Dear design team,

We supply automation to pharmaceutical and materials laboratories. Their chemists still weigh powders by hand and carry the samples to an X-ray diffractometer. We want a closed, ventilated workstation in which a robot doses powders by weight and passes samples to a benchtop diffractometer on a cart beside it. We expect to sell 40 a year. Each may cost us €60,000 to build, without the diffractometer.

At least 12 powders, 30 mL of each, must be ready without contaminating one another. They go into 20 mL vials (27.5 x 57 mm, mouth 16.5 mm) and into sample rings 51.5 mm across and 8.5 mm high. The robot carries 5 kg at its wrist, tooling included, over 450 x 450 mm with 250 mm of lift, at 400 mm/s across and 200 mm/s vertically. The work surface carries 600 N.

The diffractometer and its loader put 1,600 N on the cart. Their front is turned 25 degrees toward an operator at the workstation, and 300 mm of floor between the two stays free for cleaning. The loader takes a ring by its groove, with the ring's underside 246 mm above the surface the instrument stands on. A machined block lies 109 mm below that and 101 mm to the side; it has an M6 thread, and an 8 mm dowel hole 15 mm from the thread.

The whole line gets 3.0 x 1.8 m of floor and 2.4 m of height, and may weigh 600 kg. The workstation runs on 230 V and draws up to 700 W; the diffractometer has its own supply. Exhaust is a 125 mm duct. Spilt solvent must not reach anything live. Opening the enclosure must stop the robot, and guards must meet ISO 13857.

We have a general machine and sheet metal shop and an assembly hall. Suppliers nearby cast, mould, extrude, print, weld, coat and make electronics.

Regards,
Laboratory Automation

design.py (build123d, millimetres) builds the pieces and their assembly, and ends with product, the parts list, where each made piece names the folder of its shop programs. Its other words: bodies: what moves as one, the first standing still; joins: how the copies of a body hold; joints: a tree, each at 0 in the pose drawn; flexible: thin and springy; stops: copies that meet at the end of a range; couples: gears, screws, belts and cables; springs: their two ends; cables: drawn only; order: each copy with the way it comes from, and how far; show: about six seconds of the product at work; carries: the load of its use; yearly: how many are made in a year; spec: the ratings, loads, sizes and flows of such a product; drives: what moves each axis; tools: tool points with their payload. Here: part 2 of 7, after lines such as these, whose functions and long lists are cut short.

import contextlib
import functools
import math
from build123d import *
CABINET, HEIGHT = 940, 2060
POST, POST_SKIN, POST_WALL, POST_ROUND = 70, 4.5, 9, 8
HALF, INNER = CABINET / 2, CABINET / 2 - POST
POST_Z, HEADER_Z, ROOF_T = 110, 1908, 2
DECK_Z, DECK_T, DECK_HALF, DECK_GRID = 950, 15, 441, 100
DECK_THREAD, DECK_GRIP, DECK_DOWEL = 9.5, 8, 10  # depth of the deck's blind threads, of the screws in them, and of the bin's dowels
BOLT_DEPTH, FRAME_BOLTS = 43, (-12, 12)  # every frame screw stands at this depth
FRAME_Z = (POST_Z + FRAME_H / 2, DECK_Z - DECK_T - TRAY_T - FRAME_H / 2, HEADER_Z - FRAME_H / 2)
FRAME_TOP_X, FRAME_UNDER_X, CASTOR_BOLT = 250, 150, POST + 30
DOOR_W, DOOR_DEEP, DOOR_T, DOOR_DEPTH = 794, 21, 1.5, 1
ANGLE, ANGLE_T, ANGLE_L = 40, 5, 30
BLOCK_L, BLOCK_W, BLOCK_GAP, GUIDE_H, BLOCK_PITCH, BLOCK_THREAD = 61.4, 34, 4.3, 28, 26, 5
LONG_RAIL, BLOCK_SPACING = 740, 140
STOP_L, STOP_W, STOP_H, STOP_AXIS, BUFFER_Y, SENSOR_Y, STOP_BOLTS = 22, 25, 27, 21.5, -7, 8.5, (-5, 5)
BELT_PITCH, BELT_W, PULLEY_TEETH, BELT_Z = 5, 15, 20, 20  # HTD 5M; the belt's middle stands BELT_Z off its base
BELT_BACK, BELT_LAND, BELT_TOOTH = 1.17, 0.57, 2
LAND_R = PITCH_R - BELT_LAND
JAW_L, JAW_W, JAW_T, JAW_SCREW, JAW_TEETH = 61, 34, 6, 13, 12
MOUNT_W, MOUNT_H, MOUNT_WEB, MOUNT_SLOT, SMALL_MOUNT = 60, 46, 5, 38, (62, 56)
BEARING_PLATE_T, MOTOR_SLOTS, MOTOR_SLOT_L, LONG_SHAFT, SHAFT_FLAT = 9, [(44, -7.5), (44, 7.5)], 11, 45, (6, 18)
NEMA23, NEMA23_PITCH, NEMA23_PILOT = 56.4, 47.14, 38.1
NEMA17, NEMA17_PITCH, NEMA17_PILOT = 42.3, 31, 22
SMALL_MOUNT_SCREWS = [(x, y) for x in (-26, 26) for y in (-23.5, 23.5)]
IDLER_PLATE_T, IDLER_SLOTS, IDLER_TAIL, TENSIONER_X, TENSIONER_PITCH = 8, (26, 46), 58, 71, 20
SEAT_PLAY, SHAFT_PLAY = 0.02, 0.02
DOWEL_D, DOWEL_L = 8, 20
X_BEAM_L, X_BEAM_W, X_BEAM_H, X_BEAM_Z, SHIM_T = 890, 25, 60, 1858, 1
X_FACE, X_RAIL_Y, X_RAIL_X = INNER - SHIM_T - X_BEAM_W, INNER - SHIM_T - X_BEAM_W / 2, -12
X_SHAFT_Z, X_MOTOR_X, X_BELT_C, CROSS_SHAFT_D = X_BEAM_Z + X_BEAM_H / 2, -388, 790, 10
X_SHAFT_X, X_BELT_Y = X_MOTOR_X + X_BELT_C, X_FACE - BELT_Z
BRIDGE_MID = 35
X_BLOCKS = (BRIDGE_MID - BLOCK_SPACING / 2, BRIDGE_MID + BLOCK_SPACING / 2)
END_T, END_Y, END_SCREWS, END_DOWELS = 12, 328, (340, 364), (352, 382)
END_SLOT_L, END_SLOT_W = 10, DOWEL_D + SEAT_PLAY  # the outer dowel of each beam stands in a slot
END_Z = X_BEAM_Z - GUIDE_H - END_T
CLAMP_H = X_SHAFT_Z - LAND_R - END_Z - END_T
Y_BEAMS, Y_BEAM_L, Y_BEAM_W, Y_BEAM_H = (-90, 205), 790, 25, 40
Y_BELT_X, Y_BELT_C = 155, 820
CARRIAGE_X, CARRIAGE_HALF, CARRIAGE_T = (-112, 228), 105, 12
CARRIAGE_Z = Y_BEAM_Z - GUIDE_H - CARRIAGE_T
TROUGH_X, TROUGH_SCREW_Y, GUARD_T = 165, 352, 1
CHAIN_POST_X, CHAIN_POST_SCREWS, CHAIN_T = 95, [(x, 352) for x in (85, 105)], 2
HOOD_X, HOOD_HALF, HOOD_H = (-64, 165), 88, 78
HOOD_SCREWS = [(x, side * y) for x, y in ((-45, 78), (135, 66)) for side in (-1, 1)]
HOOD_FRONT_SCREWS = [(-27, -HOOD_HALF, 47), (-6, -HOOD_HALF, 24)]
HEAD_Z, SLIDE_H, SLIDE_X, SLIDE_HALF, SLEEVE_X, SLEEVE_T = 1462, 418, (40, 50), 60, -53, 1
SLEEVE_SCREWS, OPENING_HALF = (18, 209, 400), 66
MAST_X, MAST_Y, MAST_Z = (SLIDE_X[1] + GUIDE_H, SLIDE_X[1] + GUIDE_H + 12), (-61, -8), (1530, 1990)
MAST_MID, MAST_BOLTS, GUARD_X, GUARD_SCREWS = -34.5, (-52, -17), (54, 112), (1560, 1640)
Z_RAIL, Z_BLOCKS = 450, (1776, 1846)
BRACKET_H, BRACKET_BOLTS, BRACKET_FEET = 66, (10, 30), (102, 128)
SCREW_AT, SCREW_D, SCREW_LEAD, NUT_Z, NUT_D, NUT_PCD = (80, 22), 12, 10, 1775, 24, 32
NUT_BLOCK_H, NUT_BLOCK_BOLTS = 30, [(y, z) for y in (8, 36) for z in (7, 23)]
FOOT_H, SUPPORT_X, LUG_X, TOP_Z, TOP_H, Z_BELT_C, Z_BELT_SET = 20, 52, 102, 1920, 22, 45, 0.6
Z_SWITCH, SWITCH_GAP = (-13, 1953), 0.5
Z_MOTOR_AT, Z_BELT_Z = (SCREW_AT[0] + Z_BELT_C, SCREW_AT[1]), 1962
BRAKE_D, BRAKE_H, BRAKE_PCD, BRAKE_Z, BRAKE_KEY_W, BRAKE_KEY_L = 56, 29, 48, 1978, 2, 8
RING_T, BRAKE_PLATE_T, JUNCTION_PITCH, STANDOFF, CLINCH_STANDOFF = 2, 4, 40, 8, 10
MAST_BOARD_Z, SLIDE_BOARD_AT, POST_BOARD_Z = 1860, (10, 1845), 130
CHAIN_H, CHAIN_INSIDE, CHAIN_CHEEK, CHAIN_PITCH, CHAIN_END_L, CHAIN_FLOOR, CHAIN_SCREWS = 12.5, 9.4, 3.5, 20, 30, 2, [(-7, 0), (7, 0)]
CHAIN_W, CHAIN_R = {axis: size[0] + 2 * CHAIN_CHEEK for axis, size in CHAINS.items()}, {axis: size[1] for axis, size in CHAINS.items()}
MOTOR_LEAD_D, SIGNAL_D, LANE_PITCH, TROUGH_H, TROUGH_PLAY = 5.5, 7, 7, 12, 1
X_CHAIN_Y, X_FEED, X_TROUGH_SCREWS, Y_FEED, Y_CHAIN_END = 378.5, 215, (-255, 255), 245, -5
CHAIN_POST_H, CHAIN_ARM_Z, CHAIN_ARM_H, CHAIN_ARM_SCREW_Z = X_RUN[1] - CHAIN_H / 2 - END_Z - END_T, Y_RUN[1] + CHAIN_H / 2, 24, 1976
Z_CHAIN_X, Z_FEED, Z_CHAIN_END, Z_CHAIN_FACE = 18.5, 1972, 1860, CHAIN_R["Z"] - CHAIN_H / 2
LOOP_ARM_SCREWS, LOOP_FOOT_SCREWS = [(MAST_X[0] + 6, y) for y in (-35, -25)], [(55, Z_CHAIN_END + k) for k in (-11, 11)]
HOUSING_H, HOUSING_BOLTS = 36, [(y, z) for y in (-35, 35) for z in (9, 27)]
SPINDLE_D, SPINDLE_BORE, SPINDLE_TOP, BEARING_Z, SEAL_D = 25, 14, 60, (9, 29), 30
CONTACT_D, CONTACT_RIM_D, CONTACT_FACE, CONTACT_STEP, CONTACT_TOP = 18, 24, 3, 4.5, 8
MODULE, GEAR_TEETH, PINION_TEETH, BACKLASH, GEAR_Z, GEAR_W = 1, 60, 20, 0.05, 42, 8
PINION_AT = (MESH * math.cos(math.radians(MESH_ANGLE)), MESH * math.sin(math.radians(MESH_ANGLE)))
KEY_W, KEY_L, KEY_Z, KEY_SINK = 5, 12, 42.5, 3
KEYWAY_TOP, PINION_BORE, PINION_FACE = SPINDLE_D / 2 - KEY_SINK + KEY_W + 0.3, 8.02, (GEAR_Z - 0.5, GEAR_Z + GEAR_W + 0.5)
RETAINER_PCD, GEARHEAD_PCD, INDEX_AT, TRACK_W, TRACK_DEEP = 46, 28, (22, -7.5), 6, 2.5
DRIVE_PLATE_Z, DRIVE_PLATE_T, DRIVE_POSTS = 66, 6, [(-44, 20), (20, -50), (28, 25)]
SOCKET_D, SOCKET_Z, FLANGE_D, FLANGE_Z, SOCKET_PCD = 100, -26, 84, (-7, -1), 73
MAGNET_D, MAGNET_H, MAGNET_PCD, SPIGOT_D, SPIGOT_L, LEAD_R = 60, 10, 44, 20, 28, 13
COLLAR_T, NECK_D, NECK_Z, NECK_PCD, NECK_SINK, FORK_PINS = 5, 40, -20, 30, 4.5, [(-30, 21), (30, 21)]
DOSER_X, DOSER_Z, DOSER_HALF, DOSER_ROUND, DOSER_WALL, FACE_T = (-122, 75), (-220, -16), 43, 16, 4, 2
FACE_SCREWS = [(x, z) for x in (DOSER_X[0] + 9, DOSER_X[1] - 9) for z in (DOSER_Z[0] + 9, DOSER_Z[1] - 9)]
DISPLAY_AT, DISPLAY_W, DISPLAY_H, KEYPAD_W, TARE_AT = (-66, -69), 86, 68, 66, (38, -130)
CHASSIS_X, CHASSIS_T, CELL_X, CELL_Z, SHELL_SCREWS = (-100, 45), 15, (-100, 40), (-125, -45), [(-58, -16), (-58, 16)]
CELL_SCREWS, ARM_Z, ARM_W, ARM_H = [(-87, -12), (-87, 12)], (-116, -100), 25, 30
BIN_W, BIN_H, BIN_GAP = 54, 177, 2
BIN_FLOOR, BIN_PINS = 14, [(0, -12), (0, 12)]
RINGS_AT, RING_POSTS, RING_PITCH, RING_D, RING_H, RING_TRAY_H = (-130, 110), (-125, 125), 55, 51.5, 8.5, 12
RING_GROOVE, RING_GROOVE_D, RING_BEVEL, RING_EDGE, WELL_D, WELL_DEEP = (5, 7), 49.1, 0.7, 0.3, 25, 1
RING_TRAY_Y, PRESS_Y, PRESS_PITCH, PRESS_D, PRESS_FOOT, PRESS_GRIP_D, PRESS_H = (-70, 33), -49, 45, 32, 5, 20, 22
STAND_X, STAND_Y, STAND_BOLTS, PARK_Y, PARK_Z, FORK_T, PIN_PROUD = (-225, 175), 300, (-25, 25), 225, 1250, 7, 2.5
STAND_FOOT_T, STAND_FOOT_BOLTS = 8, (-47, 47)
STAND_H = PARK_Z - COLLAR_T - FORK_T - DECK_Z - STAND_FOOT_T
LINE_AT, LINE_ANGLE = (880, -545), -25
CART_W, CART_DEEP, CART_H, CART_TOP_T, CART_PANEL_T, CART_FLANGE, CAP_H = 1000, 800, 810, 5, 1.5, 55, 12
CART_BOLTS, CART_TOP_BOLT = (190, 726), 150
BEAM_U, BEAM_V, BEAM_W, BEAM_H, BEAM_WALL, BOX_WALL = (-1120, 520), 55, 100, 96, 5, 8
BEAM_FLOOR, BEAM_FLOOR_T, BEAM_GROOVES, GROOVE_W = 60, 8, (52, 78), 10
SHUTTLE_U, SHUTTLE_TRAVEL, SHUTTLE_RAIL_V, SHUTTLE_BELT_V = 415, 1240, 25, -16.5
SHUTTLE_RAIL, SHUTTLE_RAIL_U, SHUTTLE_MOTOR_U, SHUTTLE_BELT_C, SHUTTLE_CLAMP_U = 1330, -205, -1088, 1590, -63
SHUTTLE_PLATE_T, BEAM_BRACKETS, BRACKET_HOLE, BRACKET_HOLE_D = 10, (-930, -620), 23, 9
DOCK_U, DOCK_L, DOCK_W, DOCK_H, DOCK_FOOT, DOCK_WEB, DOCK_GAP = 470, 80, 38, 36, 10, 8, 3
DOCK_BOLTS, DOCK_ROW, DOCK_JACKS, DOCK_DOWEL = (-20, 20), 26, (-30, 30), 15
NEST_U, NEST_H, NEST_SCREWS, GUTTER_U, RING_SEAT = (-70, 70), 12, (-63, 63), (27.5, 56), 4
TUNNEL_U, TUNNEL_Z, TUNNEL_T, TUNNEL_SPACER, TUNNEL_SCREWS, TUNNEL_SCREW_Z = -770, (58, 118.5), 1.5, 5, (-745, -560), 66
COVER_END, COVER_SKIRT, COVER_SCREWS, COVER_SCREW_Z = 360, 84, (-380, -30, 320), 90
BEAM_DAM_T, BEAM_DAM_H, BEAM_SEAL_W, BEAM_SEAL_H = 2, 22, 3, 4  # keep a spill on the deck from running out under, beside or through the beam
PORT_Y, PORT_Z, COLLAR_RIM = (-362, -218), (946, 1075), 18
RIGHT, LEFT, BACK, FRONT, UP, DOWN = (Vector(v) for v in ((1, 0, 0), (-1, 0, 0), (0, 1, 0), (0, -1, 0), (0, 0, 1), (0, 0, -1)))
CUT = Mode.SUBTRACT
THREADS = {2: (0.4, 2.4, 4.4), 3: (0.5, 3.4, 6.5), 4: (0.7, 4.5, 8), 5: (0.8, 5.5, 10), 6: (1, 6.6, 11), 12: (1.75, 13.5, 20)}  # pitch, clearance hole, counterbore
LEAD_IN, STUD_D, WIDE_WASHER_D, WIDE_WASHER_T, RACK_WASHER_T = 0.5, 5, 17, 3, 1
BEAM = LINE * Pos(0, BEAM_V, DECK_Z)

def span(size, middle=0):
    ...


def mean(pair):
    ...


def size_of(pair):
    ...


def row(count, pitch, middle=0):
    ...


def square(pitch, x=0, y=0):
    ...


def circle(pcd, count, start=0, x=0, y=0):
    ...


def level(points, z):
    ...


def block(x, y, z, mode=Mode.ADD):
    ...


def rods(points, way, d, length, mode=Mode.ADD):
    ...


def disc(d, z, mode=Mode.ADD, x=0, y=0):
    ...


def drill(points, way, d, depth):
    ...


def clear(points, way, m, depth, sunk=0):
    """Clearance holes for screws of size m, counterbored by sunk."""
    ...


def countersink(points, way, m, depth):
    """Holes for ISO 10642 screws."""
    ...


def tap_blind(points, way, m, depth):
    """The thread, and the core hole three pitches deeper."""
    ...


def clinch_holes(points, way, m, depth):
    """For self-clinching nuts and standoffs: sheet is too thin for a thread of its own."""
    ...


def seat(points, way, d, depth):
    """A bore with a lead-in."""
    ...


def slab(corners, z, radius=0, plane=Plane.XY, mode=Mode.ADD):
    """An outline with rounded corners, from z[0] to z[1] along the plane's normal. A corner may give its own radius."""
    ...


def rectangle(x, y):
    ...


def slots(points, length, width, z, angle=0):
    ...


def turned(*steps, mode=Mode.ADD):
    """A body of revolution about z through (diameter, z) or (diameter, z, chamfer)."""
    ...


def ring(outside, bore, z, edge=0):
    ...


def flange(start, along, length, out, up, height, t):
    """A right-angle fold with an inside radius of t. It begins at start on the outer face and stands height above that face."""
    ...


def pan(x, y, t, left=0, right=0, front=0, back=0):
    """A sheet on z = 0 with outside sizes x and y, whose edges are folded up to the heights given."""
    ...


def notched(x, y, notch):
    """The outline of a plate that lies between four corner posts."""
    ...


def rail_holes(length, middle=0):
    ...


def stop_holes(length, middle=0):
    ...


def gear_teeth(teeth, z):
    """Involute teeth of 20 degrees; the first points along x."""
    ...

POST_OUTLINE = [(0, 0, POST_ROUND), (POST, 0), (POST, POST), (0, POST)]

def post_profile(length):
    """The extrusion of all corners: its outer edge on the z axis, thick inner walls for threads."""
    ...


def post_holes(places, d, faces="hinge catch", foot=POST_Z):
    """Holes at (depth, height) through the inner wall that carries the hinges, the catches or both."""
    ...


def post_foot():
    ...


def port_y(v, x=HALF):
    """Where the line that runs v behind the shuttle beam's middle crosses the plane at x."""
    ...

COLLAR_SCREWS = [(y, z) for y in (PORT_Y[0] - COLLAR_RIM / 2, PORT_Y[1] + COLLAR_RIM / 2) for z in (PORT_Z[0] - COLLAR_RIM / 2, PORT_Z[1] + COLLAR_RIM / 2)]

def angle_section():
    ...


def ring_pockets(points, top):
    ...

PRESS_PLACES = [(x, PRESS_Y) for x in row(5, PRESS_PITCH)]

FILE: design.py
def make_ring_tray():
    with BuildPart() as part:
        slab(rectangle(span(size_of(RING_POSTS) + 24), RING_TRAY_Y), (0, RING_TRAY_H), 6)
        ring_pockets([(x, 0) for x in row(4, RING_PITCH)], RING_TRAY_H)
        seat(level(PRESS_PLACES, RING_TRAY_H), DOWN, PRESS_D + 0.5, RING_SEAT)
        countersink([(x, 0, RING_TRAY_H) for x in RING_POSTS], DOWN, 6, RING_TRAY_H)
    return part.part


def make_sample_ring():
    """The diffractometer's 51.5 x 8.5 holder, with a bevelled groove for its fork and rollers, and a well for the powder"""
    (low, high), flank = RING_GROOVE, RING_D - 2 * RING_BEVEL
    with BuildPart() as part:
        turned((0, 0), (RING_D, 0, LEAD_IN), (RING_D, low - RING_BEVEL), (flank, low), (RING_GROOVE_D, low), (RING_GROOVE_D, high), (flank, high), (RING_D, high + RING_BEVEL),
               (RING_D, RING_H, RING_EDGE), (0, RING_H))
        drill([(0, 0, RING_H)], DOWN, WELL_D, WELL_DEEP)
    return part.part


def make_sample_press():
    """Each ring has its own. The well is filled by weight, with no excess; the gripper then sets the press down on the ring's face with a twist, which leaves the powder flush.
    It touches one sample only, and is washed with its ring"""
    with BuildPart() as part:
        turned((0, 0), (PRESS_D, 0, LEAD_IN), (PRESS_D, PRESS_FOOT, LEAD_IN), (PRESS_GRIP_D, PRESS_FOOT), (PRESS_GRIP_D, PRESS_H, LEAD_IN), (0, PRESS_H))
    return part.part


def make_tool_stand():
    with BuildPart() as part:
        block(span(70), span(20), (0, STAND_H))
        tap_blind([(x, 0, 0) for x in STAND_BOLTS], UP, 6, 16)
        tap_blind([(x, 0, STAND_H) for x in STAND_BOLTS], DOWN, 6, 16)
    return part.part


def make_stand_foot():
    """With it the stand is screwed to the deck from above"""
    with BuildPart() as part:
        slab(rectangle(span(size_of(STAND_FOOT_BOLTS) + 24), span(50)), (0, STAND_FOOT_T), 6)
        clear([(x, 0) for x in STAND_FOOT_BOLTS], UP, 6, STAND_FOOT_T)
        countersink([(x, 0, 0) for x in STAND_BOLTS], UP, 6, STAND_FOOT_T)
    return part.part


def make_tool_fork():
    """A parked tool hangs in it by its collar; two pins in the collar's holes keep it from turning or sliding out"""
    reach, gap = STAND_Y - PARK_Y, NECK_D / 2 + 0.3
    with BuildPart() as part:
        slab([(-38, -30), (-gap - 5, -30), (-gap, -18), (-gap, 0, 0), (gap, 0, 0), (gap, -18), (gap + 5, -30), (38, -30), (38, reach + 12), (-38, reach + 12)], (0, FORK_T), 3)
        disc(2 * gap, (0, FORK_T), CUT)
        clear([(x, reach) for x in STAND_BOLTS], UP, 6, FORK_T)
        drill(FORK_PINS, UP, 5, FORK_T)
    return part.part


def make_waste_bin():
    """Takes the powder that the doser runs off to prime or empty a container; wipes and spent vials are put in by hand. It stands loose on two pins, and is lifted off to be emptied."""
    with BuildPart() as part:
        slab(rectangle(span(BIN_W), span(BIN_W)), (0, BIN_H), 5)
        slab(rectangle(span(BIN_W - 5), span(BIN_W - 5)), (BIN_FLOOR, BIN_H), 2.5, mode=CUT)
        seat(level(BIN_PINS, 0), UP, DOWEL_D + 0.8, DOWEL_L - DECK_DOWEL + 1)
    return part.part


# Cart and shuttle

def make_cart_post():
    with BuildPart() as part:
        post_profile(CART_H - CAP_H - POST_Z)
        post_foot()
        post_holes([(BOLT_DEPTH, z) for z in CART_BOLTS], 6)
    return part.part


def make_cart_cap():
    plug = (POST_SKIN + 0.2, POST - POST_WALL - 0.2)
    with BuildPart() as part:
        slab(POST_OUTLINE, (0, CAP_H), 2)
        for plane, extent in ((Plane.XZ, (-POST, 0)), (Plane.YZ, (0, POST))):  # the two outer edges roll over
            slab([(-1, -1), (POST, -1), (POST, CAP_H), (0, CAP_H, CAP_H - 1), (0, 0), (-1, 0)], extent, plane=plane, mode=Mode.INTERSECT)
        slab(rectangle(plug, plug), (-15, 0), 4)
        slab(rectangle((plug[0] + 3, plug[1] - 3), (plug[0] + 3, plug[1] - 3)), (-15, CAP_H - 5), 2, mode=CUT)
    return part.part


def cart_panel(side):
    width, hole, heights = side - 2 * POST, BOLT_DEPTH - DOOR_DEPTH, (POST_Z, CART_H - CART_TOP_T)
    pan(span(width), heights, CART_PANEL_T, *[CART_FLANGE] * 4)
    clear([(-width / 2, z, hole) for z in CART_BOLTS], RIGHT, 6, width)
    clear([(x, heights[0], hole) for x in span(side - 2 * CASTOR_BOLT)], BACK, 6, CART_PANEL_T)
    clear([(x, heights[1], hole) for x in span(side - 2 * CART_TOP_BOLT)], FRONT, 4, CART_PANEL_T)


def make_cart_front():
    with BuildPart() as part:
        cart_panel(CART_W)
    return part.part


def make_cart_side():
    with BuildPart() as part:
        cart_panel(CART_DEEP)
    return part.part


CART_TOP_SCREWS = [(u, v) for u in (CART_TOP_BOLT, CART_W - CART_TOP_BOLT) for v in (BOLT_DEPTH, CART_DEEP - BOLT_DEPTH)] + \
                  [(u, v) for u in (BOLT_DEPTH, CART_W - BOLT_DEPTH) for v in (CART_TOP_BOLT, CART_DEEP - CART_TOP_BOLT)]


def make_cart_top():
    with BuildPart() as part:
        slab(notched((1, CART_W - 1), (1, CART_DEEP - 1), POST), (0, CART_TOP_T), 2)
        drill(CART_TOP_SCREWS, UP, 4, CART_TOP_T)
    return part.part


def idler_holes(x, way):
    """Where the idler plate's and the tensioner's screws lie along a belt whose idler stands at x, and whose motor lies toward way."""
    return [(x + way * k, 0) for k in IDLER_SLOTS], [(x + way * TENSIONER_X, k) for k in span(TENSIONER_PITCH)]


def make_shuttle_beam():
    """An extrusion along x: a closed box, and over it an open trough for the guide and the belt."""
    half, inner = BEAM_W / 2, BEAM_W / 2 - BEAM_WALL
    plate, tensioner = ([(u, v + SHUTTLE_BELT_V) for u, v in holes] for holes in idler_holes(SHUTTLE_MOTOR_U + SHUTTLE_BELT_C, -1))
    with BuildPart() as part:
        slab([(-half, 0), (half, 0), (half, BEAM_H), (inner, BEAM_H), (inner, BEAM_FLOOR), (-inner, BEAM_FLOOR), (-inner, BEAM_H), (-half, BEAM_H)], BEAM_U, 1, Plane.YZ)
        slab(rectangle(span(BEAM_W - 2 * BOX_WALL), (BEAM_WALL, BEAM_FLOOR - BEAM_FLOOR_T)), BEAM_U, 3, Plane.YZ, CUT)
        for side in (-half, half):
            for z in BEAM_GROOVES:
                slab(rectangle(span(BEAM_WALL, side), span(GROOVE_W, z)), BEAM_U, 1, Plane.YZ, CUT)
        guide = [(u, SHUTTLE_RAIL_V) for u in (*rail_holes(SHUTTLE_RAIL, SHUTTLE_RAIL_U), *stop_holes(SHUTTLE_RAIL, SHUTTLE_RAIL_U))]
        mount = [(SHUTTLE_MOTOR_U + u, SHUTTLE_BELT_V + v) for u, v in SMALL_MOUNT_SCREWS]
        drill(level(guide + mount + tensioner, BEAM_FLOOR), DOWN, 4, BEAM_FLOOR_T + 3)
        drill(level(plate, BEAM_FLOOR), DOWN, 5, BEAM_FLOOR_T + 3)
        drill([(u, half, BRACKET_HOLE) for u in BEAM_BRACKETS], FRONT, 6, BOX_WALL + 1)
        drill([(DOCK_U + u, -half, BRACKET_HOLE) for u in DOCK_BOLTS], BACK, 6, BOX_WALL + 1)
        for side in (-1, 1):
            drill([(u, side * half, TUNNEL_SCREW_Z) for u in TUNNEL_SCREWS] + [(u, side * half, COVER_SCREW_Z) for u in COVER_SCREWS], FRONT * side, 4, BEAM_WALL)
    return part.part


def make_beam_dam():
    """Closes the foot of the beam's open inner end, to above the kerb; the network cable goes in over it"""
    with BuildPart() as part:
        block((BEAM_U[0] - BEAM_DAM_T, BEAM_U[0]), span(BEAM_W), (0, BEAM_DAM_H))
    return part.part


def make_beam_bracket():
    """Its wide holes give 1.5 each way; it is tightened once cabinet and cart stand level"""
    with BuildPart() as part:
        angle_section()
        drill([(BRACKET_HOLE, 0, 0)], BACK, BRACKET_HOLE_D, ANGLE_T)
        drill([(0, BRACKET_HOLE, 0)], RIGHT, BRACKET_HOLE_D, ANGLE_T)
    return part.part


def make_dock_bracket():
    """Holds the beam's end in the loader, metal on metal. A dowel sets it sideways; two jack screws give 3 up or down, and are set until the fork's tongue lies midway in a ring's groove.
    The screw between them then draws it down. Its back lies on y = 0"""
    with BuildPart() as part:
        slab([(0, 0), (0, DOCK_H), (-DOCK_WEB, DOCK_H), (-DOCK_WEB, DOCK_FOOT), (-DOCK_W, DOCK_FOOT), (-DOCK_W, 0)], span(DOCK_L), plane=Plane.YZ)
        clear([(u, 0, BRACKET_HOLE) for u in DOCK_BOLTS], FRONT, 6, DOCK_WEB)
        clear([(0, -DOCK_ROW)], UP, 6, DOCK_FOOT)
        drill([(u, -DOCK_ROW) for u in DOCK_JACKS], UP, 6, DOCK_FOOT)
        seat([(DOCK_DOWEL, -DOCK_ROW, DOCK_FOOT)], DOWN, DOWEL_D, DOCK_FOOT)
    return part.part


def make_wall_collar():
    """Closes the port round the beam, but for the nest's way"""
    (y0, y1), top, nest = (port_y(-BEAM_W / 2) - 2, port_y(BEAM_W / 2 + 6)), DECK_Z + BEAM_H + 1, port_y(SHUTTLE_RAIL_V)
    with BuildPart() as part:
        slab(rectangle((PORT_Y[0] - COLLAR_RIM, PORT_Y[1] + COLLAR_RIM), (PORT_Z[0] - COLLAR_RIM, PORT_Z[1] + COLLAR_RIM)), (0, DOOR_T), 5)
        slab([(y0, DECK_Z - 1), (y1, DECK_Z - 1), (y1, PORT_Z[1] - 7), (nest - 38, PORT_Z[1] - 7), (nest - 38, top), (y0, top)], (0, DOOR_T), 1, mode=CUT)
        clear(COLLAR_SCREWS, UP, 3, DOOR_T)
    return part.part


def at_wall(x, y):
    """How far along the beam the line that runs y before its middle crosses the plane at x."""
    slant = math.radians(LINE_ANGLE)
    return round((x - BEAM.position.X - y * math.sin(slant)) / math.cos(slant))


def trough_guard(ends, skirt, places, screw_z):
    """A channel over the trough. Its roof lies on z = 0; x runs along the beam, and y toward the front. ends gives where it begins and ends at each y."""
    t = TUNNEL_T
    back, front = t - BEAM_W / 2 - TUNNEL_SPACER, BEAM_W / 2 - t
    slab([*[(u, back) for u in ends(back)], *[(u, front) for u in ends(front)[::-1]]], (0, t))
    for y, out in ((back, FRONT), (front, BACK)):
        flange((ends(y)[0], y, 0), RIGHT, size_of(ends(y)), out, UP, TUNNEL_Z[1] - skirt, t)
    clear([(u, back - 2 * t, TUNNEL_Z[1] - screw_z) for u in places], BACK, 4, front - back + 4 * t)


def make_shuttle_tunnel():
    """Covers the trough inside the cabinet, up to the collar"""
    with BuildPart() as part:
        trough_guard(lambda y: (TUNNEL_U, at_wall(HALF - 4, y)), TUNNEL_Z[0], TUNNEL_SCREWS, TUNNEL_SCREW_Z)
    return part.part


def make_shuttle_cover():
    """Covers the trough from the collar to the loader. With the tunnel it makes a fixed guard 1130 long, where ISO 13857 asks for 850 behind such an opening."""
    with BuildPart() as part:
        trough_guard(lambda y: (at_wall(HALF + 3, y), COVER_END), COVER_SKIRT, COVER_SCREWS, COVER_SCREW_Z)
    return part.part


def make_shuttle_carriage():
    """Its origin lies on the guide block's top; the leg beside the block holds the belt"""
    face, belt, length = SHUTTLE_BELT_V + LAND_R - SHUTTLE_RAIL_V, BELT_Z - GUIDE_H, (SHUTTLE_CLAMP_U - JAW_L / 2, NEST_U[1])
    with BuildPart() as part:
        block(length, (face, BLOCK_W / 2 + 1.5), (0, SHUTTLE_PLATE_T))
        block(span(JAW_L, SHUTTLE_CLAMP_U), (face, face + 11), (belt - JAW_W / 2, 0))
        block(length, (face, face + BELT_LAND + BELT_BACK + 0.1), (belt - BELT_W / 2 - 0.3, 0), CUT)
        drill([(SHUTTLE_CLAMP_U, face, belt - JAW_SCREW)], BACK, 4, 11)
        tap_blind([(SHUTTLE_CLAMP_U, face, belt + JAW_SCREW)], BACK, 4, 10)
        countersink(level(square(BLOCK_PITCH), SHUTTLE_PLATE_T), DOWN, 4, SHUTTLE_PLATE_T)
        drill([(x, 0, 0) for x in NEST_SCREWS], UP, 4, SHUTTLE_PLATE_T)
    return part.part


def make_nest():
    """A gutter at each side of the ring keeps stray powder off the guide and the belt."""
    with BuildPart() as part:
        slab(rectangle(NEST_U, span(58)), (0, NEST_H), 8)
        ring_pockets([(0, 0)], NEST_H)
        for side in (-1, 1):
            slab(rectangle(span(size_of(GUTTER_U), side * mean(GUTTER_U)), span(50)), (4, NEST_H), 8, mode=CUT)
        countersink([(x, 0, NEST_H) for x in NEST_SCREWS], DOWN, 4, NEST_H)
    return part.part


# Belt drives: X, Y and the shuttle share these pieces

def make_motor_mount():
    """Stands on its two legs round the pulley; the motor's four screws pass through them."""
    with BuildPart() as part:
        slab(rectangle(span(MOUNT_W), span(MOUNT_W)), (BEARING_PLATE_T, MOUNT_H), 3)
        block(span(MOUNT_W), span(MOUNT_SLOT), (0, MOUNT_H - MOUNT_WEB), CUT)
        seat([(0, 0, MOUNT_H)], DOWN, NEMA23_PILOT + 0.1, 2)  # NEMA 23 pilot
        disc(MOUNT_SLOT - 1, (0, MOUNT_H), CUT)
        clear(square(NEMA23_PITCH), UP, 5, MOUNT_H)
    return part.part


def make_shuttle_motor_mount():
    with BuildPart() as part:
        slab(rectangle(*map(span, SMALL_MOUNT)), (BEARING_PLATE_T, MOUNT_H), 3)
        block(span(SMALL_MOUNT[0]), span(MOUNT_SLOT), (0, MOUNT_H - MOUNT_WEB), CUT)
        seat([(0, 0, MOUNT_H)], DOWN, NEMA17_PILOT + 0.1, MOUNT_WEB)  # NEMA 17 pilot
        clear(square(NEMA17_PITCH), UP, 3, MOUNT_H)
        clear(SMALL_MOUNT_SCREWS, UP, 4, MOUNT_H)
    return part.part


def bearing_plate(outline, bearing_d):
    """Lies under a motor's mount and carries the shaft's end in a bearing, so that the belt pulls between two bearings. The mount finds its place from the shaft."""
    slab(outline, (0, BEARING_PLATE_T), 3)
    seat([(0, 0, BEARING_PLATE_T)], DOWN, bearing_d + SEAT_PLAY, BEARING_PLATE_T)


def make_bearing_plate():
    with BuildPart() as part:
        bearing_plate(rectangle(span(MOUNT_W), span(MOUNT_W)), 22)  # 608 bearing
        clear(square(NEMA23_PITCH), UP, 5, BEARING_PLATE_T)
    return part.part


def make_shuttle_bearing_plate():
    with BuildPart() as part:
        bearing_plate(rectangle(*map(span, SMALL_MOUNT)), 16)  # 625 bearing
        clear(SMALL_MOUNT_SCREWS, UP, 4, BEARING_PLATE_T)
    return part.part


def make_motor_plate():
    """The X motor's bearing plate; it slides on its slots to tension the rear belt."""
    with BuildPart() as part:
        bearing_plate(rectangle((-MOUNT_W / 2, IDLER_TAIL), span(MOUNT_W)), 22)  # 608 bearing
        drill(square(NEMA23_PITCH), UP, 5, BEARING_PLATE_T)
        slots(MOTOR_SLOTS, MOTOR_SLOT_L, THREADS[5][1], (0, BEARING_PLATE_T))
    return part.part


def make_idler_plate():
    with BuildPart() as part:
        slab(rectangle((-14, IDLER_TAIL), span(26)), (0, IDLER_PLATE_T), 4)
        drill([(0, 0)], UP, 5, IDLER_PLATE_T)
        slots([(x, 0) for x in IDLER_SLOTS], 11, 5.8, (0, IDLER_PLATE_T))
    return part.part


def make_tensioner():
    """Its set screw pushes the idler plate or the motor plate along the slots."""
    with BuildPart() as part:
        slab(rectangle(span(12), span(TENSIONER_PITCH + 10)), (0, IDLER_PLATE_T), 2)
        countersink([(0, y, IDLER_PLATE_T) for y in span(TENSIONER_PITCH)], DOWN, 4, IDLER_PLATE_T)
        drill([(-6, 0, IDLER_PLATE_T / 2)], RIGHT, 4, 12)
    return part.part


def make_idler_axle():
    """Carries two 608 bearings; z = 0 is the belt's middle."""
    foot, d = IDLER_PLATE_T - BELT_Z, 8 - SHAFT_PLAY
    with BuildPart() as part:
        turned((5.5, foot), (11.5, foot, 0.3), (11.5, -7), (d, -7), (d, 6.8, 0.3), (5.5, 6.8))
    return part.part


def make_idler():
    tread, rim, half, bore = 2 * (LAND_R - BELT_TOOTH), 34, BELT_W / 2 + 0.5, 21.985  # N7, for the 608 bearings
    with BuildPart() as part:
        turned((19, -half - 2), (rim, -half - 2, 0.3), (rim, -half), (tread, -half), (tread, half), (rim, half), (rim, half + 2, 0.3), (bore, half + 2, LEAD_IN), (bore, -7), (19, -7))
    return part.part


def make_belt_jaw():
    """Its grooves take six teeth of each end of the belt; the toothed face lies on z = 0."""
    with BuildPart() as part:
        slab(rectangle(span(JAW_L), span(JAW_W)), (0, JAW_T), 3)
        slots([(x, 0) for x in row(JAW_TEETH, BELT_PITCH)], BELT_W + 4, 3.4, (0, BELT_TOOTH + 0.2), 90)
        clear([(0, y) for y in span(2 * JAW_SCREW)], UP, 4, JAW_T)
    return part.part


BELT_BED = BELT_LAND + BELT_BACK + 0.05


def make_belt_post():
    with BuildPart() as part:
        slab(rectangle(span(JAW_L + 9), span(JAW_W)), (0, CLAMP_H), 3)
        block(span(JAW_L + 9), span(BELT_W + 0.6), (CLAMP_H - BELT_BED, CLAMP_H), CUT)
        tap_blind([(0, y, CLAMP_H) for y in span(2 * JAW_SCREW)], DOWN, 4, 10)
        tap_blind([(x, 0, 0) for x in span(2 * JAW_SCREW)], UP, 5, 12)
    return part.part


def make_end_stop():
    """Stands at a rail's end with its buffer toward -x. The home switch lies flush in it, where an overrun can't crush it."""
    with BuildPart() as part:
        block(span(STOP_L), span(STOP_W), (0, STOP_H))
        clear([(x, 0, STOP_H) for x in STOP_BOLTS], DOWN, 4, STOP_H, 5)
        tap_blind([(-STOP_L / 2, BUFFER_Y, STOP_AXIS)], RIGHT, 4, 12)
        drill([(-STOP_L / 2, SENSOR_Y, STOP_AXIS)], RIGHT, 5, STOP_L)
    return part.part

# X axis

def x_beam(side):
    """The inner face lies on y = 0 and the beam toward side; the rail hangs under z = 0."""
    way, middle = BACK * side, side * X_BEAM_W / 2
    block(span(X_BEAM_L), (0, side * X_BEAM_W), (0, X_BEAM_H))
    tap_blind([(x, middle, 0) for x in (*rail_holes(LONG_RAIL, X_RAIL_X), *stop_holes(LONG_RAIL, X_RAIL_X))], UP, 4, 12)
    clear([(x, 0, FRAME_Z[2] + k - X_BEAM_Z) for x in span(CABINET - 2 * BOLT_DEPTH) for k in FRAME_BOLTS], way, 6, X_BEAM_W, 8)
    seat([(X_SHAFT_X, 0, X_BEAM_H / 2)], way, 26 + SEAT_PLAY, 8)  # 6000 bearing
    drill([(X_SHAFT_X, 0, X_BEAM_H / 2)], way, 22, X_BEAM_W)


def make_rear_beam():
    tensioner = idler_holes(X_MOTOR_X, 1)[1]
    with BuildPart() as part:
        x_beam(1)
        tap_blind([(X_MOTOR_X + x, 0, X_BEAM_H / 2 + k) for x, k in MOTOR_SLOTS], BACK, 5, 13)
        tap_blind([(x, 0, X_BEAM_H / 2 + k) for x, k in tensioner], BACK, 4, 10)
        tap_blind([(x, X_CHAIN_Y - X_FACE, X_BEAM_H) for x in X_TROUGH_SCREWS], DOWN, 4, 9)
        tap_blind([(X_FEED + x, X_CHAIN_Y - X_FACE, X_BEAM_H) for x, _ in CHAIN_SCREWS], DOWN, 3, 7)
    return part.part


def make_front_beam():
    plate, tensioner = idler_holes(X_MOTOR_X, 1)
    with BuildPart() as part:
        x_beam(-1)
        tap_blind([(x, 0, X_BEAM_H / 2 + k) for x, k in plate], FRONT, 5, 10)
        tap_blind([(x, 0, X_BEAM_H / 2 + k) for x, k in tensioner], FRONT, 4, 10)
    return part.part


def make_beam_shim():
    """Picked from a set of 0.5 to 1.5 to fill the gap at each post, so that the bridge alone sets the spacing of the X rails. Its lower edge is y = 0."""
    with BuildPart() as part:
        slab(rectangle(span(30), (0, 2 * (FRAME_Z[2] - X_BEAM_Z) + 4)), (0, SHIM_T), 2)
        clear([(0, FRAME_Z[2] + k - X_BEAM_Z) for k in FRAME_BOLTS], UP, 6, SHIM_T)
    return part.part


SHAFT_FLATS, FLAT_L, FLAT_DEEP = span(2 * (X_BELT_Y - 14)), 11, 0.5


def make_cross_shaft():
    """Links the two X belts; a flat lies under each pulley's set screw."""
    with BuildPart() as part:
        rods([(-X_FACE - 8, 0, 0)], RIGHT, CROSS_SHAFT_D, 2 * X_FACE + 16)
        for x in SHAFT_FLATS:
            block(span(FLAT_L, x), span(CROSS_SHAFT_D), (CROSS_SHAFT_D / 2 - FLAT_DEEP, CROSS_SHAFT_D), CUT)
    return part.part


def make_shaft_spacer():
    with BuildPart() as part:
        ring(14, CROSS_SHAFT_D + 0.2, (0, BELT_Z - 10), 0.3)
    return part.part


def make_bridge_end():
    """Drawn as the rear one, with y from the rail; turned over, it is the front one."""
    left, right, mid = Y_BEAMS[0] - 14, Y_BEAMS[1] + 14, span(68, Y_BELT_X)
    shift = lambda points: [(x, y - X_RAIL_Y) for x, y in points]
    plate, tensioner = ([(Y_BELT_X + k, y) for y, k in holes] for holes in idler_holes(Y_BELT_C / 2, -1))
    with BuildPart() as part:
        slab(shift([(left, END_Y), (right, END_Y), (right, INNER - 3), (mid[1], INNER - 3), (mid[1], 441), (mid[0], 441), (mid[0], 409), (-60, 409), (-72, INNER - 3), (left, INNER - 3)]), span(END_T), 6)
        clear(level([p for x in X_BLOCKS for p in square(BLOCK_PITCH, x)], -END_T / 2), UP, 4, END_T)
        clear(level(shift([(x, X_BELT_Y) for x in span(2 * JAW_SCREW, BRIDGE_MID)]), -END_T / 2), UP, 5, END_T)
        drill(level(shift(square(NEMA23_PITCH, Y_BELT_X, Y_BELT_C / 2) + plate), -END_T / 2), UP, 5, END_T)
        drill(level(shift(tensioner + CHAIN_POST_SCREWS + [(TROUGH_X, TROUGH_SCREW_Y)]), -END_T / 2), UP, 4, END_T)
        clear(level(shift([(x, y) for x in Y_BEAMS for y in END_SCREWS]), -END_T / 2), UP, 6, END_T)
        drill(level(shift([(x, END_DOWELS[0]) for x in Y_BEAMS]), -END_T / 2), UP, DOWEL_D, END_T)  # one dowel locates each beam
        slots(shift([(x, END_DOWELS[1]) for x in Y_BEAMS]), END_SLOT_L, END_SLOT_W, span(END_T), 90)  # the other only keeps it square
    return part.part


def make_bridge_beam():
    with BuildPart() as part:
        block(span(Y_BEAM_W), span(Y_BEAM_L), (0, Y_BEAM_H))
        tap_blind([(0, y, 0) for y in (*rail_holes(LONG_RAIL), *stop_holes(LONG_RAIL))], UP, 4, 12)
        tap_blind([(0, side * y, Y_BEAM_H) for side in (-1, 1) for y in END_SCREWS], DOWN, 6, 16)
        drill([(0, side * y, Y_BEAM_H) for side in (-1, 1) for y in END_DOWELS], DOWN, DOWEL_D, DOWEL_L / 2 + 3)
    return part.part


def trough(axis, places):
    """A chain's bed along y, with a screw near each end."""
    pan(span(CHAIN_W[axis] + 2 * (TROUGH_PLAY + GUARD_T)), span(size_of(places) + 18), GUARD_T, left=TROUGH_H, right=TROUGH_H)
    clear([(0, y) for y in places], UP, 4, GUARD_T)


def make_chain_trough():
    """Carries the Y chain and its fixed end."""
    with BuildPart() as part:
        trough("Y", span(2 * TROUGH_SCREW_Y))
        clinch_holes([(0, Y_FEED + k) for k, _ in CHAIN_SCREWS], UP, 3, GUARD_T)
    return part.part


def make_beam_trough():
    """Carries the X chain on the rear beam; the screws of the chain's fixed end pass through it."""
    with BuildPart() as part:
        trough("X", X_TROUGH_SCREWS)
        clear([(0, X_FEED + k) for k, _ in CHAIN_SCREWS], UP, 3, GUARD_T)
    return part.part


def make_chain_post():
    """Carries the moving end of the X chain and the bridge's junction board. Its back lies on z = 0, its foot on y = 0."""
    with BuildPart() as part:
        pan(span(40), (0, CHAIN_POST_H), CHAIN_T, front=34, back=72)
        clear([(CHAIN_POST_X - x, 0, y - END_Y) for x, y in CHAIN_POST_SCREWS], BACK, 4, CHAIN_T)
        drill([(CHAIN_POST_X - x, CHAIN_POST_H, y - END_Y) for x, y in CHAIN_POST_SCREWS], FRONT, 9, CHAIN_T)  # the driver's way
        clinch_holes([(x, CHAIN_POST_H, X_CHAIN_Y - END_Y) for x, _ in CHAIN_SCREWS], FRONT, 3, CHAIN_T)
        clinch_holes([(0, y) for y in span(JUNCTION_PITCH, POST_BOARD_Z)], UP, 3, CHAIN_T)
    return part.part


# Y carriage and Z axis; x and y are measured from the tool's axis

Y_BLOCKS = [(x, y) for x in Y_BEAMS for y in span(BLOCK_SPACING)]


def make_carriage_plate():
    left, side, step = SLEEVE_X - 4, MAST_X[1] + 0.5, MAST_Y[1] + 3
    with BuildPart() as part:
        slab(rectangle(CARRIAGE_X, span(2 * CARRIAGE_HALF)), (0, CARRIAGE_T), 10)
        slab([(left, -OPENING_HALF - 1), (side, -OPENING_HALF - 1), (side, step, 1), (106, step), (106, OPENING_HALF + 1), (left, OPENING_HALF + 1)], (0, CARRIAGE_T), 5.5, mode=CUT)
        clear([p for x, y in Y_BLOCKS for p in square(BLOCK_PITCH, x, y)], UP, 4, CARRIAGE_T)
        clear([(x, MAST_MID) for x in BRACKET_FEET], UP, 6, CARRIAGE_T)
        drill(HOOD_SCREWS, UP, 4, CARRIAGE_T)
    return part.part


def make_carriage_hood():
    wall = 3
    outline = lambda k: [(HOOD_X[0] + k, k - HOOD_HALF, 12 - k), (HOOD_X[1] - k, k - HOOD_HALF, 40 - k), (HOOD_X[1] - k, HOOD_HALF - k, 40 - k), (HOOD_X[0] + k, HOOD_HALF - k, 12 - k)]
    with BuildPart() as part:
        slab(outline(0), (0, HOOD_H))
        fillet(part.faces().sort_by(Axis.Z)[0].edges(), wall)
        slab(outline(wall), (wall, HOOD_H), mode=CUT)
        rods(level(HOOD_SCREWS, wall), UP, 16, HOOD_H - wall)
        slab(rectangle((SLEEVE_X - 4, GUARD_X[1] + 3), span(2 * OPENING_HALF)), (0, wall), 3, mode=CUT)
        clear(HOOD_SCREWS, UP, 4, HOOD_H, HOOD_H - 6)
        rods(HOOD_FRONT_SCREWS, BACK, 9, 16)
        drill(HOOD_FRONT_SCREWS, BACK, 2.3, 16)
    return part.part


def make_mast_bracket():
    """Holds the mast on the carriage, and the Y belt against its right face"""
    face, belt = Y_BELT_X - LAND_R, END_Z - BELT_Z - CARRIAGE_Z - CARRIAGE_T
    with BuildPart() as part:
        block((MAST_X[1], face), MAST_Y, (0, BRACKET_H))
        block((face - BELT_BED, face), MAST_Y, span(BELT_W + 0.6, belt), CUT)
        clear([(face, y, z) for y in MAST_BOLTS for z in BRACKET_BOLTS], LEFT, 5, face - MAST_X[1], face - MAST_X[1] - 30)
        tap_blind([(face, MAST_MID, z) for z in span(2 * JAW_SCREW, belt)], LEFT, 4, 10)
        tap_blind([(x, MAST_MID, 0) for x in BRACKET_FEET], UP, 6, 15)
    return part.part


MAST_BOLT_Z = (MAST_Z[0] + FOOT_H / 2, *[CARRIAGE_Z + CARRIAGE_T + z for z in BRACKET_BOLTS], TOP_Z + TOP_H / 2)


def make_mast():
    thick, foot = size_of(MAST_X), MAST_Z[0]
    with BuildPart() as part:
        block(MAST_X, MAST_Y, (0, size_of(MAST_Z)))
        drill([(MAST_X[0], MAST_MID, z - foot) for z in rail_holes(Z_RAIL, mean(MAST_Z))], RIGHT, 4, thick)
        drill([(MAST_X[0], y, z - foot) for y in MAST_BOLTS for z in MAST_BOLT_Z], RIGHT, 5, thick)
        drill([(MAST_X[0], y, MAST_BOARD_Z - foot) for y in span(JUNCTION_PITCH, MAST_MID)], RIGHT, 3, thick)
        drill([(MAST_X[0], y, CHAIN_ARM_SCREW_Z - foot) for y in MAST_BOLTS], RIGHT, 4, thick)
        tap_blind(level(LOOP_ARM_SCREWS, size_of(MAST_Z)), DOWN, 4, 10)
        drill([(MAST_X[0], Z_SWITCH[0], Z_SWITCH[1] - foot)], RIGHT, 5, thick)  # M5 x 0.5, for the home switch that the slide's top edge passes
        tap_blind([(mean(MAST_X), MAST_Y[0], z - foot) for z in GUARD_SCREWS], BACK, 3, 8)
    return part.part


def make_mast_guard():
    """Its back lies on z = 0, with y upward."""
    with BuildPart() as part:
        pan(span(2 * (GUARD_T - MAST_Y[0])), (0, CARRIAGE_Z - 8 - MAST_Z[0]), GUARD_T, left=size_of(GUARD_X), right=size_of(GUARD_X))
        clear([(GUARD_T - MAST_Y[0], z - MAST_Z[0], GUARD_X[1] - mean(MAST_X)) for z in GUARD_SCREWS], LEFT, 3, GUARD_T)
    return part.part


def make_loop_arm():
    """Reaches from the mast's top over the slide, and carries the fixed end of the Z chain inside the sleeve. It is drawn upside down, with y toward the front"""
    (left, right), fold, top = span(CHAIN_W["Z"], Z_CHAIN_X), Z_CHAIN_FACE - 2 * CHAIN_T, MAST_Z[1] + CHAIN_T
    with BuildPart() as part:
        slab([(left, 12, 2), (MAST_X[1], 12, 2), (MAST_X[1], fold - 1, 2), (right, fold - 1), (right, fold), (left, fold)], (0, CHAIN_T))
        flange((left, fold, 0), RIGHT, right - left, BACK, UP, top - Z_FEED + CHAIN_END_L / 2, CHAIN_T)
        clear([(x, -y) for x, y in LOOP_ARM_SCREWS], UP, 4, CHAIN_T)
        clinch_holes([(Z_CHAIN_X, Z_CHAIN_FACE, top - Z_FEED + k) for k, _ in CHAIN_SCREWS], FRONT, 3, CHAIN_T)
    return part.part


def make_loop_foot():
    """Carries the moving end of the Z chain on the slide. The face with its nuts lies on z = 0"""
    face = Z_CHAIN_FACE - CHAIN_T
    with BuildPart() as part:
        pan((Z_CHAIN_X - CHAIN_W["Z"] / 2, SLIDE_X[0]), span(CHAIN_END_L + 4), CHAIN_T, right=SLIDE_HALF - face)
        clear([(SLIDE_X[0], z - Z_CHAIN_END, y - face) for y, z in LOOP_FOOT_SCREWS], LEFT, 3, CHAIN_T)
        clinch_holes([(Z_CHAIN_X, k) for k, _ in CHAIN_SCREWS], UP, 3, CHAIN_T)
    return part.part


def make_chain_arm():
    """Reaches from the mast past the Z motor's pulley; the moving end of the Y chain hangs under it"""
    (left, right), (near, far), fold = span(CHAIN_W["Y"], TROUGH_X), span(CHAIN_END_L, Y_CHAIN_END), MAST_X[1] + 2 * CHAIN_T
    with BuildPart() as part:
        slab([(fold, MAST_Y[0], 0), (fold + 10, MAST_Y[0]), (right, near), (right, far), (left, far), (left, MAST_Y[1]), (fold, MAST_Y[1], 0)], (0, CHAIN_T), 3)
        flange((fold, MAST_Y[0], 0), BACK, size_of(MAST_Y), LEFT, UP, CHAIN_ARM_H, CHAIN_T)
        clear([(MAST_X[1], y, CHAIN_ARM_SCREW_Z - CHAIN_ARM_Z) for y in MAST_BOLTS], RIGHT, 4, CHAIN_T)
        clinch_holes([(TROUGH_X, Y_CHAIN_END + k) for k, _ in CHAIN_SCREWS], UP, 3, CHAIN_T)
    return part.part


def screw_support(right, height):
    """A block round the ball screw, with a lug that lies on the mast's back."""
    near, far = span(50, SCREW_AT[1])
    corner = [(LUG_X, near, 5), (right, near)] if right > LUG_X else []
    slab([(MAST_X[1], MAST_Y[0] + 2), (LUG_X, MAST_Y[0] + 2), *corner, (right, far), (SUPPORT_X, far), (SUPPORT_X, near), (MAST_X[1], near, 4.5)], (0, height), 2)
    clear([(LUG_X, y, height / 2) for y in MAST_BOLTS], LEFT, 5, LUG_X - MAST_X[1])


def make_screw_foot():
    with BuildPart() as part:
        screw_support(LUG_X, FOOT_H)
        seat([(*SCREW_AT, FOOT_H)], DOWN, 22 + SEAT_PLAY, 9)  # 608 bearing, free to slide
        drill([SCREW_AT], UP, 18, FOOT_H)
    return part.part


BRAKE_SCREWS = circle(BRAKE_PCD, 3, 60)


def make_screw_head():
    """Holds the ball screw's bearing pair and the Z motor"""
    right = Z_MOTOR_AT[0] + 23
    with BuildPart() as part:
        screw_support(right, TOP_H)
        block((LUG_X, right), (MAST_Y[0], 60), (0, TOP_H - MOUNT_WEB), CUT)
        seat([(*SCREW_AT, TOP_H)], DOWN, 26 + SEAT_PLAY, 16)  # two 6000 bearings
        drill([SCREW_AT], UP, 22, TOP_H)
        drill([Z_MOTOR_AT], UP, NEMA17_PILOT + 2 * Z_BELT_SET, TOP_H)  # the motor shifts in its holes to tension the belt
        drill(square(NEMA17_PITCH, *Z_MOTOR_AT), UP, 3 + 2 * Z_BELT_SET, TOP_H)
        tap_blind([(SCREW_AT[0] + x, SCREW_AT[1] + y, TOP_H) for x, y in BRAKE_SCREWS], DOWN, 3, 10)
    return part.part


def flat_ring(outside, bore, t, holes):
    disc(outside, (0, t))
    disc(bore, (0, t), CUT)
    clear(holes, UP, 3, t)


def make_screw_retainer():
    with BuildPart() as part:
        flat_ring(BRAKE_D, 22, RING_T, BRAKE_SCREWS)
    return part.part


def make_brake_plate():
    """The steel face on which the brake's disc rubs"""
    with BuildPart() as part:
        flat_ring(BRAKE_D + 2, 15, BRAKE_PLATE_T, BRAKE_SCREWS)
    return part.part


def make_pillar():
    """Stands under the brake plate and under the rotary drive's plate"""
    with BuildPart() as part:
        ring(7, 4.2, (0, DRIVE_PLATE_Z - HOUSING_H), 0.3)
    return part.part


NUT_SCREWS = circle(NUT_PCD, 4, 45, *SCREW_AT)


def make_nut_block():
    with BuildPart() as part:
        slab(rectangle((SLIDE_X[1], SCREW_AT[0] + 20), span(44, SCREW_AT[1])), (0, NUT_BLOCK_H), 2)
        seat([SCREW_AT], UP, NUT_D + 0.05, NUT_BLOCK_H)
        tap_blind(NUT_SCREWS, UP, 4, 12)
        tap_blind([(SLIDE_X[1], y, z) for y, z in NUT_BLOCK_BOLTS], RIGHT, 5, 12)
    return part.part


Z_BLOCK_SCREWS = [p for z in Z_BLOCKS for p in square(BLOCK_PITCH, MAST_MID, z - HEAD_Z)]


def make_slide_plate():
    thick = size_of(SLIDE_X)
    with BuildPart() as part:
        block(SLIDE_X, span(2 * SLIDE_HALF), (0, SLIDE_H))
        clear([(SLIDE_X[0], y, z) for y, z in Z_BLOCK_SCREWS], RIGHT, 4, thick)
        clear([(SLIDE_X[0], y, NUT_Z - HEAD_Z + z) for y, z in NUT_BLOCK_BOLTS], RIGHT, 5, thick)
        countersink([(SLIDE_X[1], y, z) for y, z in HOUSING_BOLTS], LEFT, 5, thick)
        drill([(SLIDE_X[0], y, SLIDE_BOARD_AT[1] - HEAD_Z) for y in span(JUNCTION_PITCH, SLIDE_BOARD_AT[0])], RIGHT, 3, thick)
        drill([(SLIDE_X[0], y, z - HEAD_Z) for y, z in LOOP_FOOT_SCREWS], RIGHT, 3, thick)
        for side in (-1, 1):
            tap_blind([(mean(SLIDE_X), side * SLIDE_HALF, z) for z in SLEEVE_SCREWS], FRONT * side, 3, 8)
    return part.part


def make_sleeve():
    """Its middle wall lies on z = 0, with y upward."""
    half, deep = SLIDE_HALF + SLEEVE_T, SLIDE_X[1] - SLEEVE_X
    with BuildPart() as part:
        pan(span(2 * half), (0, SLIDE_H), SLEEVE_T, left=deep, right=deep)
        clear([(-half, z, mean(SLIDE_X) - SLEEVE_X) for z in SLEEVE_SCREWS], RIGHT, 3, 2 * half)
    return part.part


# Rotary head and tool coupling

RETAINER_SCREWS = circle(RETAINER_PCD, 3, 45)
SOCKET_SCREWS, KEY_AT = circle(SOCKET_PCD, 4, 45), (SOCKET_PCD / 2, 0)
NECK_SCREWS = circle(NECK_PCD, 4, 45)


def make_spindle_housing():
    with BuildPart() as part:
        slab(rectangle((SLEEVE_X + SLEEVE_T, SLIDE_X[0]), span(2 * SLIDE_HALF)), (0, HOUSING_H), 2)
        seat([(0, 0, HOUSING_H)], DOWN, 37 + SEAT_PLAY, HOUSING_H - BEARING_Z[0])  # two 6805 bearings
        seat([(0, 0, 0)], UP, 40, 7)  # lip seal
        disc(34, (0, HOUSING_H), CUT)
        tap_blind(level(RETAINER_SCREWS, HOUSING_H), DOWN, 3, 8)
        tap_blind(level(DRIVE_POSTS, HOUSING_H), DOWN, 4, 11)
        tap_blind([(SLIDE_X[0], y, z) for y, z in HOUSING_BOLTS], LEFT, 5, 12)
    return part.part


def make_bearing_spacer():
    with BuildPart() as part:
        ring(36.8, 33.5, (BEARING_Z[0] + 7, BEARING_Z[1]), 0.3)
    return part.part


def make_spindle_sleeve():
    """Between the inner rings, so that the ring nut clamps both bearings"""
    with BuildPart() as part:
        ring(28.5, SPINDLE_D + 0.1, (BEARING_Z[0] + 7, BEARING_Z[1]), 0.3)
    return part.part


def make_spindle_retainer():
    with BuildPart() as part:
        flat_ring(54, 34, RING_T, RETAINER_SCREWS)
    return part.part


def make_spindle():
    """Hollow for the tool's cable; its top is threaded M25 x 1.5 for the ring nut"""
    (low, high), shoulder, pilot = FLANGE_Z, BEARING_Z[0], FLANGE_D - 0.15
    with BuildPart() as part:
        turned((32, low), (pilot, low, LEAD_IN), (pilot, high, LEAD_IN), (SEAL_D, high), (SEAL_D, shoulder, LEAD_IN), (SPINDLE_D, shoulder), (SPINDLE_D, SPINDLE_TOP, 1),
               (SPINDLE_BORE, SPINDLE_TOP, LEAD_IN), (SPINDLE_BORE, CONTACT_TOP), (CONTACT_D, CONTACT_TOP), (CONTACT_D, CONTACT_STEP, LEAD_IN), (CONTACT_RIM_D, CONTACT_STEP),
               (CONTACT_RIM_D, low + 3, LEAD_IN), (32, low + 3))
        drill(level(SOCKET_SCREWS, low), UP, 4, size_of(FLANGE_Z))
        with BuildSketch(Plane.YZ.offset(SPINDLE_D / 2 - KEY_SINK)):
            with Locations((0, KEY_Z)):
                SlotOverall(KEY_L, KEY_W, rotation=90)
        extrude(amount=KEY_SINK, mode=CUT)
    return part.part


def make_spindle_gear():
    """The index switch reads a track of half a turn: it always tells on which side of zero the head stands, so that homing never winds up the cable"""
    top, radius, start = GEAR_Z + GEAR_W, math.hypot(*INDEX_AT), math.degrees(math.atan2(INDEX_AT[1], INDEX_AT[0]))
    end = math.degrees(TRACK_W / 2 / radius)
    with BuildPart() as part:
        gear_teeth(GEAR_TEETH, (GEAR_Z, top))
        turned((0, HOUSING_H), (28.5, HOUSING_H), (28.5, HOUSING_H + 0.5), (33, HOUSING_H + 0.5), (33, GEAR_Z), (0, GEAR_Z))
        seat([(0, 0, HOUSING_H)], UP, SPINDLE_D + 0.03, top - HOUSING_H)
        block((0, KEYWAY_TOP), span(KEY_W), (HOUSING_H, top), CUT)
        with BuildSketch(Plane.XY.offset(top)):
            with BuildLine(mode=Mode.PRIVATE) as middle:
                CenterArc((0, 0), radius, start + end, 180 - 2 * end)
            SlotArc(middle.edge(), TRACK_W)
        extrude(amount=-TRACK_DEEP, mode=CUT)
    return part.part


PINION_SCREW_Z = GEAR_Z + GEAR_W + 6


def make_pinion():
    top = DRIVE_PLATE_Z - 4
    with BuildPart() as part:
        gear_teeth(PINION_TEETH, PINION_FACE)
        disc(17, (PINION_FACE[1], top))
        seat([(0, 0, top)], DOWN, PINION_BORE, top - PINION_FACE[0])
        drill([(0, 0, PINION_SCREW_Z)], RIGHT, 4, 9)
    return part.part


GEARHEAD_SCREWS = circle(GEARHEAD_PCD, 4, 0, *PINION_AT)


def make_drive_plate():
    with BuildPart() as part:
        slab([(-50, -57), (27, -57), (35, 0), (35, 32), (-50, 27)], (0, DRIVE_PLATE_T), 6)
        seat([(*PINION_AT, DRIVE_PLATE_T)], DOWN, NEMA17_PILOT + 0.05, DRIVE_PLATE_T)
        clear(GEARHEAD_SCREWS, UP, 3, DRIVE_PLATE_T)
        clear(DRIVE_POSTS, UP, 4, DRIVE_PLATE_T)
        drill([(0, 0)], UP, SPINDLE_BORE, DRIVE_PLATE_T)
        drill([INDEX_AT], UP, 5, DRIVE_PLATE_T)
    return part.part


MAGNET_SCREWS = circle(MAGNET_PCD, 2, 90)


def make_tool_socket():
    """z = 0 is the tool face. The magnet sits in its mouth, the spindle's flange in its back."""
    floor = FLANGE_Z[0] - SOCKET_Z
    with BuildPart() as part:
        turned((MAGNET_D + 0.2, 0, LEAD_IN), (SOCKET_D, 0, 2), (SOCKET_D, floor + 4, 2), (FLANGE_D, floor + 4, LEAD_IN), (FLANGE_D, floor), (SPIGOT_D, floor), (SPIGOT_D, MAGNET_H, LEAD_IN), (MAGNET_D + 0.2, MAGNET_H))
        clear(SOCKET_SCREWS, UP, 4, floor, 5)
        countersink(level(MAGNET_SCREWS, floor), DOWN, 4, floor - MAGNET_H)
        drill([KEY_AT], UP, 5, floor)
        drill([(LEAD_R, 0, floor)], DOWN, 2.5, floor - MAGNET_H)
    return part.part


def make_spigot():
    """Every tool's coupling: a spigot with 0.04 of play, a magnetic collar, and a neck for the parking fork."""
    d = SPIGOT_D - 0.04
    with BuildPart() as part:
        turned((10, NECK_Z - 4), (d, NECK_Z - 4, LEAD_IN), (d, NECK_Z), (NECK_D, NECK_Z, LEAD_IN), (NECK_D, -COLLAR_T), (FLANGE_D, -COLLAR_T, LEAD_IN), (FLANGE_D, 0, LEAD_IN), (d, 0),
               (d, SPIGOT_L, 1), (14, SPIGOT_L), (14, SPIGOT_L - 3), (10, SPIGOT_L - 3))
        clear(NECK_SCREWS, DOWN, 4, -NECK_Z, NECK_SINK)
        drill([(*KEY_AT, 0)], DOWN, 5.1, COLLAR_T)
        drill(FORK_PINS, DOWN, 5.5, COLLAR_T)
    return part.part


def spigot_seat(thick):
    """In a plate whose top lies against the spigot's neck."""
    seat([(0, 0, NECK_Z)], DOWN, SPIGOT_D, thick)
    drill(level(NECK_SCREWS, NECK_Z), DOWN, 4, thick)


# Dosing tool; z is measured from the tool face

DOSER_OUTLINE = rectangle(DOSER_X, DOSER_Z)


def make_doser_shell():
    w, depth = DOSER_WALL, span(2 * DOSER_HALF)
    with BuildPart() as part:
        slab(DOSER_OUTLINE, depth, DOSER_ROUND, Plane.XZ)
        slab(rectangle((DOSER_X[0] + w, DOSER_X[1] - w), (DOSER_Z[0] + w, DOSER_Z[1] - w)), depth, DOSER_ROUND - w, Plane.XZ, CUT)
        rods([(x, -DOSER_HALF, z) for x, z in FACE_SCREWS], BACK, 9, 2 * DOSER_HALF)
        for side in (-1, 1):
            drill([(x, side * DOSER_HALF, z) for x, z in FACE_SCREWS], FRONT * side, 2.3, 13)
        drill([(0, 0, DOSER_Z[1])], DOWN, NECK_D + 1, w)
        countersink(level(SHELL_SCREWS, DOSER_Z[1]), DOWN, 4, w)
        slab(rectangle(span(34), (ARM_Z[0] - 11, ARM_Z[1] + 30)), (DOSER_X[1] - w, DOSER_X[1]), 3, Plane.YZ, CUT)  # the weighing arm and its leads touch nothing
    return part.part


def doser_plate():
    slab(DOSER_OUTLINE, (0, FACE_T), DOSER_ROUND)
    clear(FACE_SCREWS, UP, 3, FACE_T)


def make_doser_front():
    with BuildPart() as part:
        doser_plate()
        slab(rectangle(span(DISPLAY_W - 11, DISPLAY_AT[0]), span(DISPLAY_H - 11, DISPLAY_AT[1])), (0, FACE_T), 1, mode=CUT)
        drill([TARE_AT], UP, 7.2, FACE_T)
    return part.part
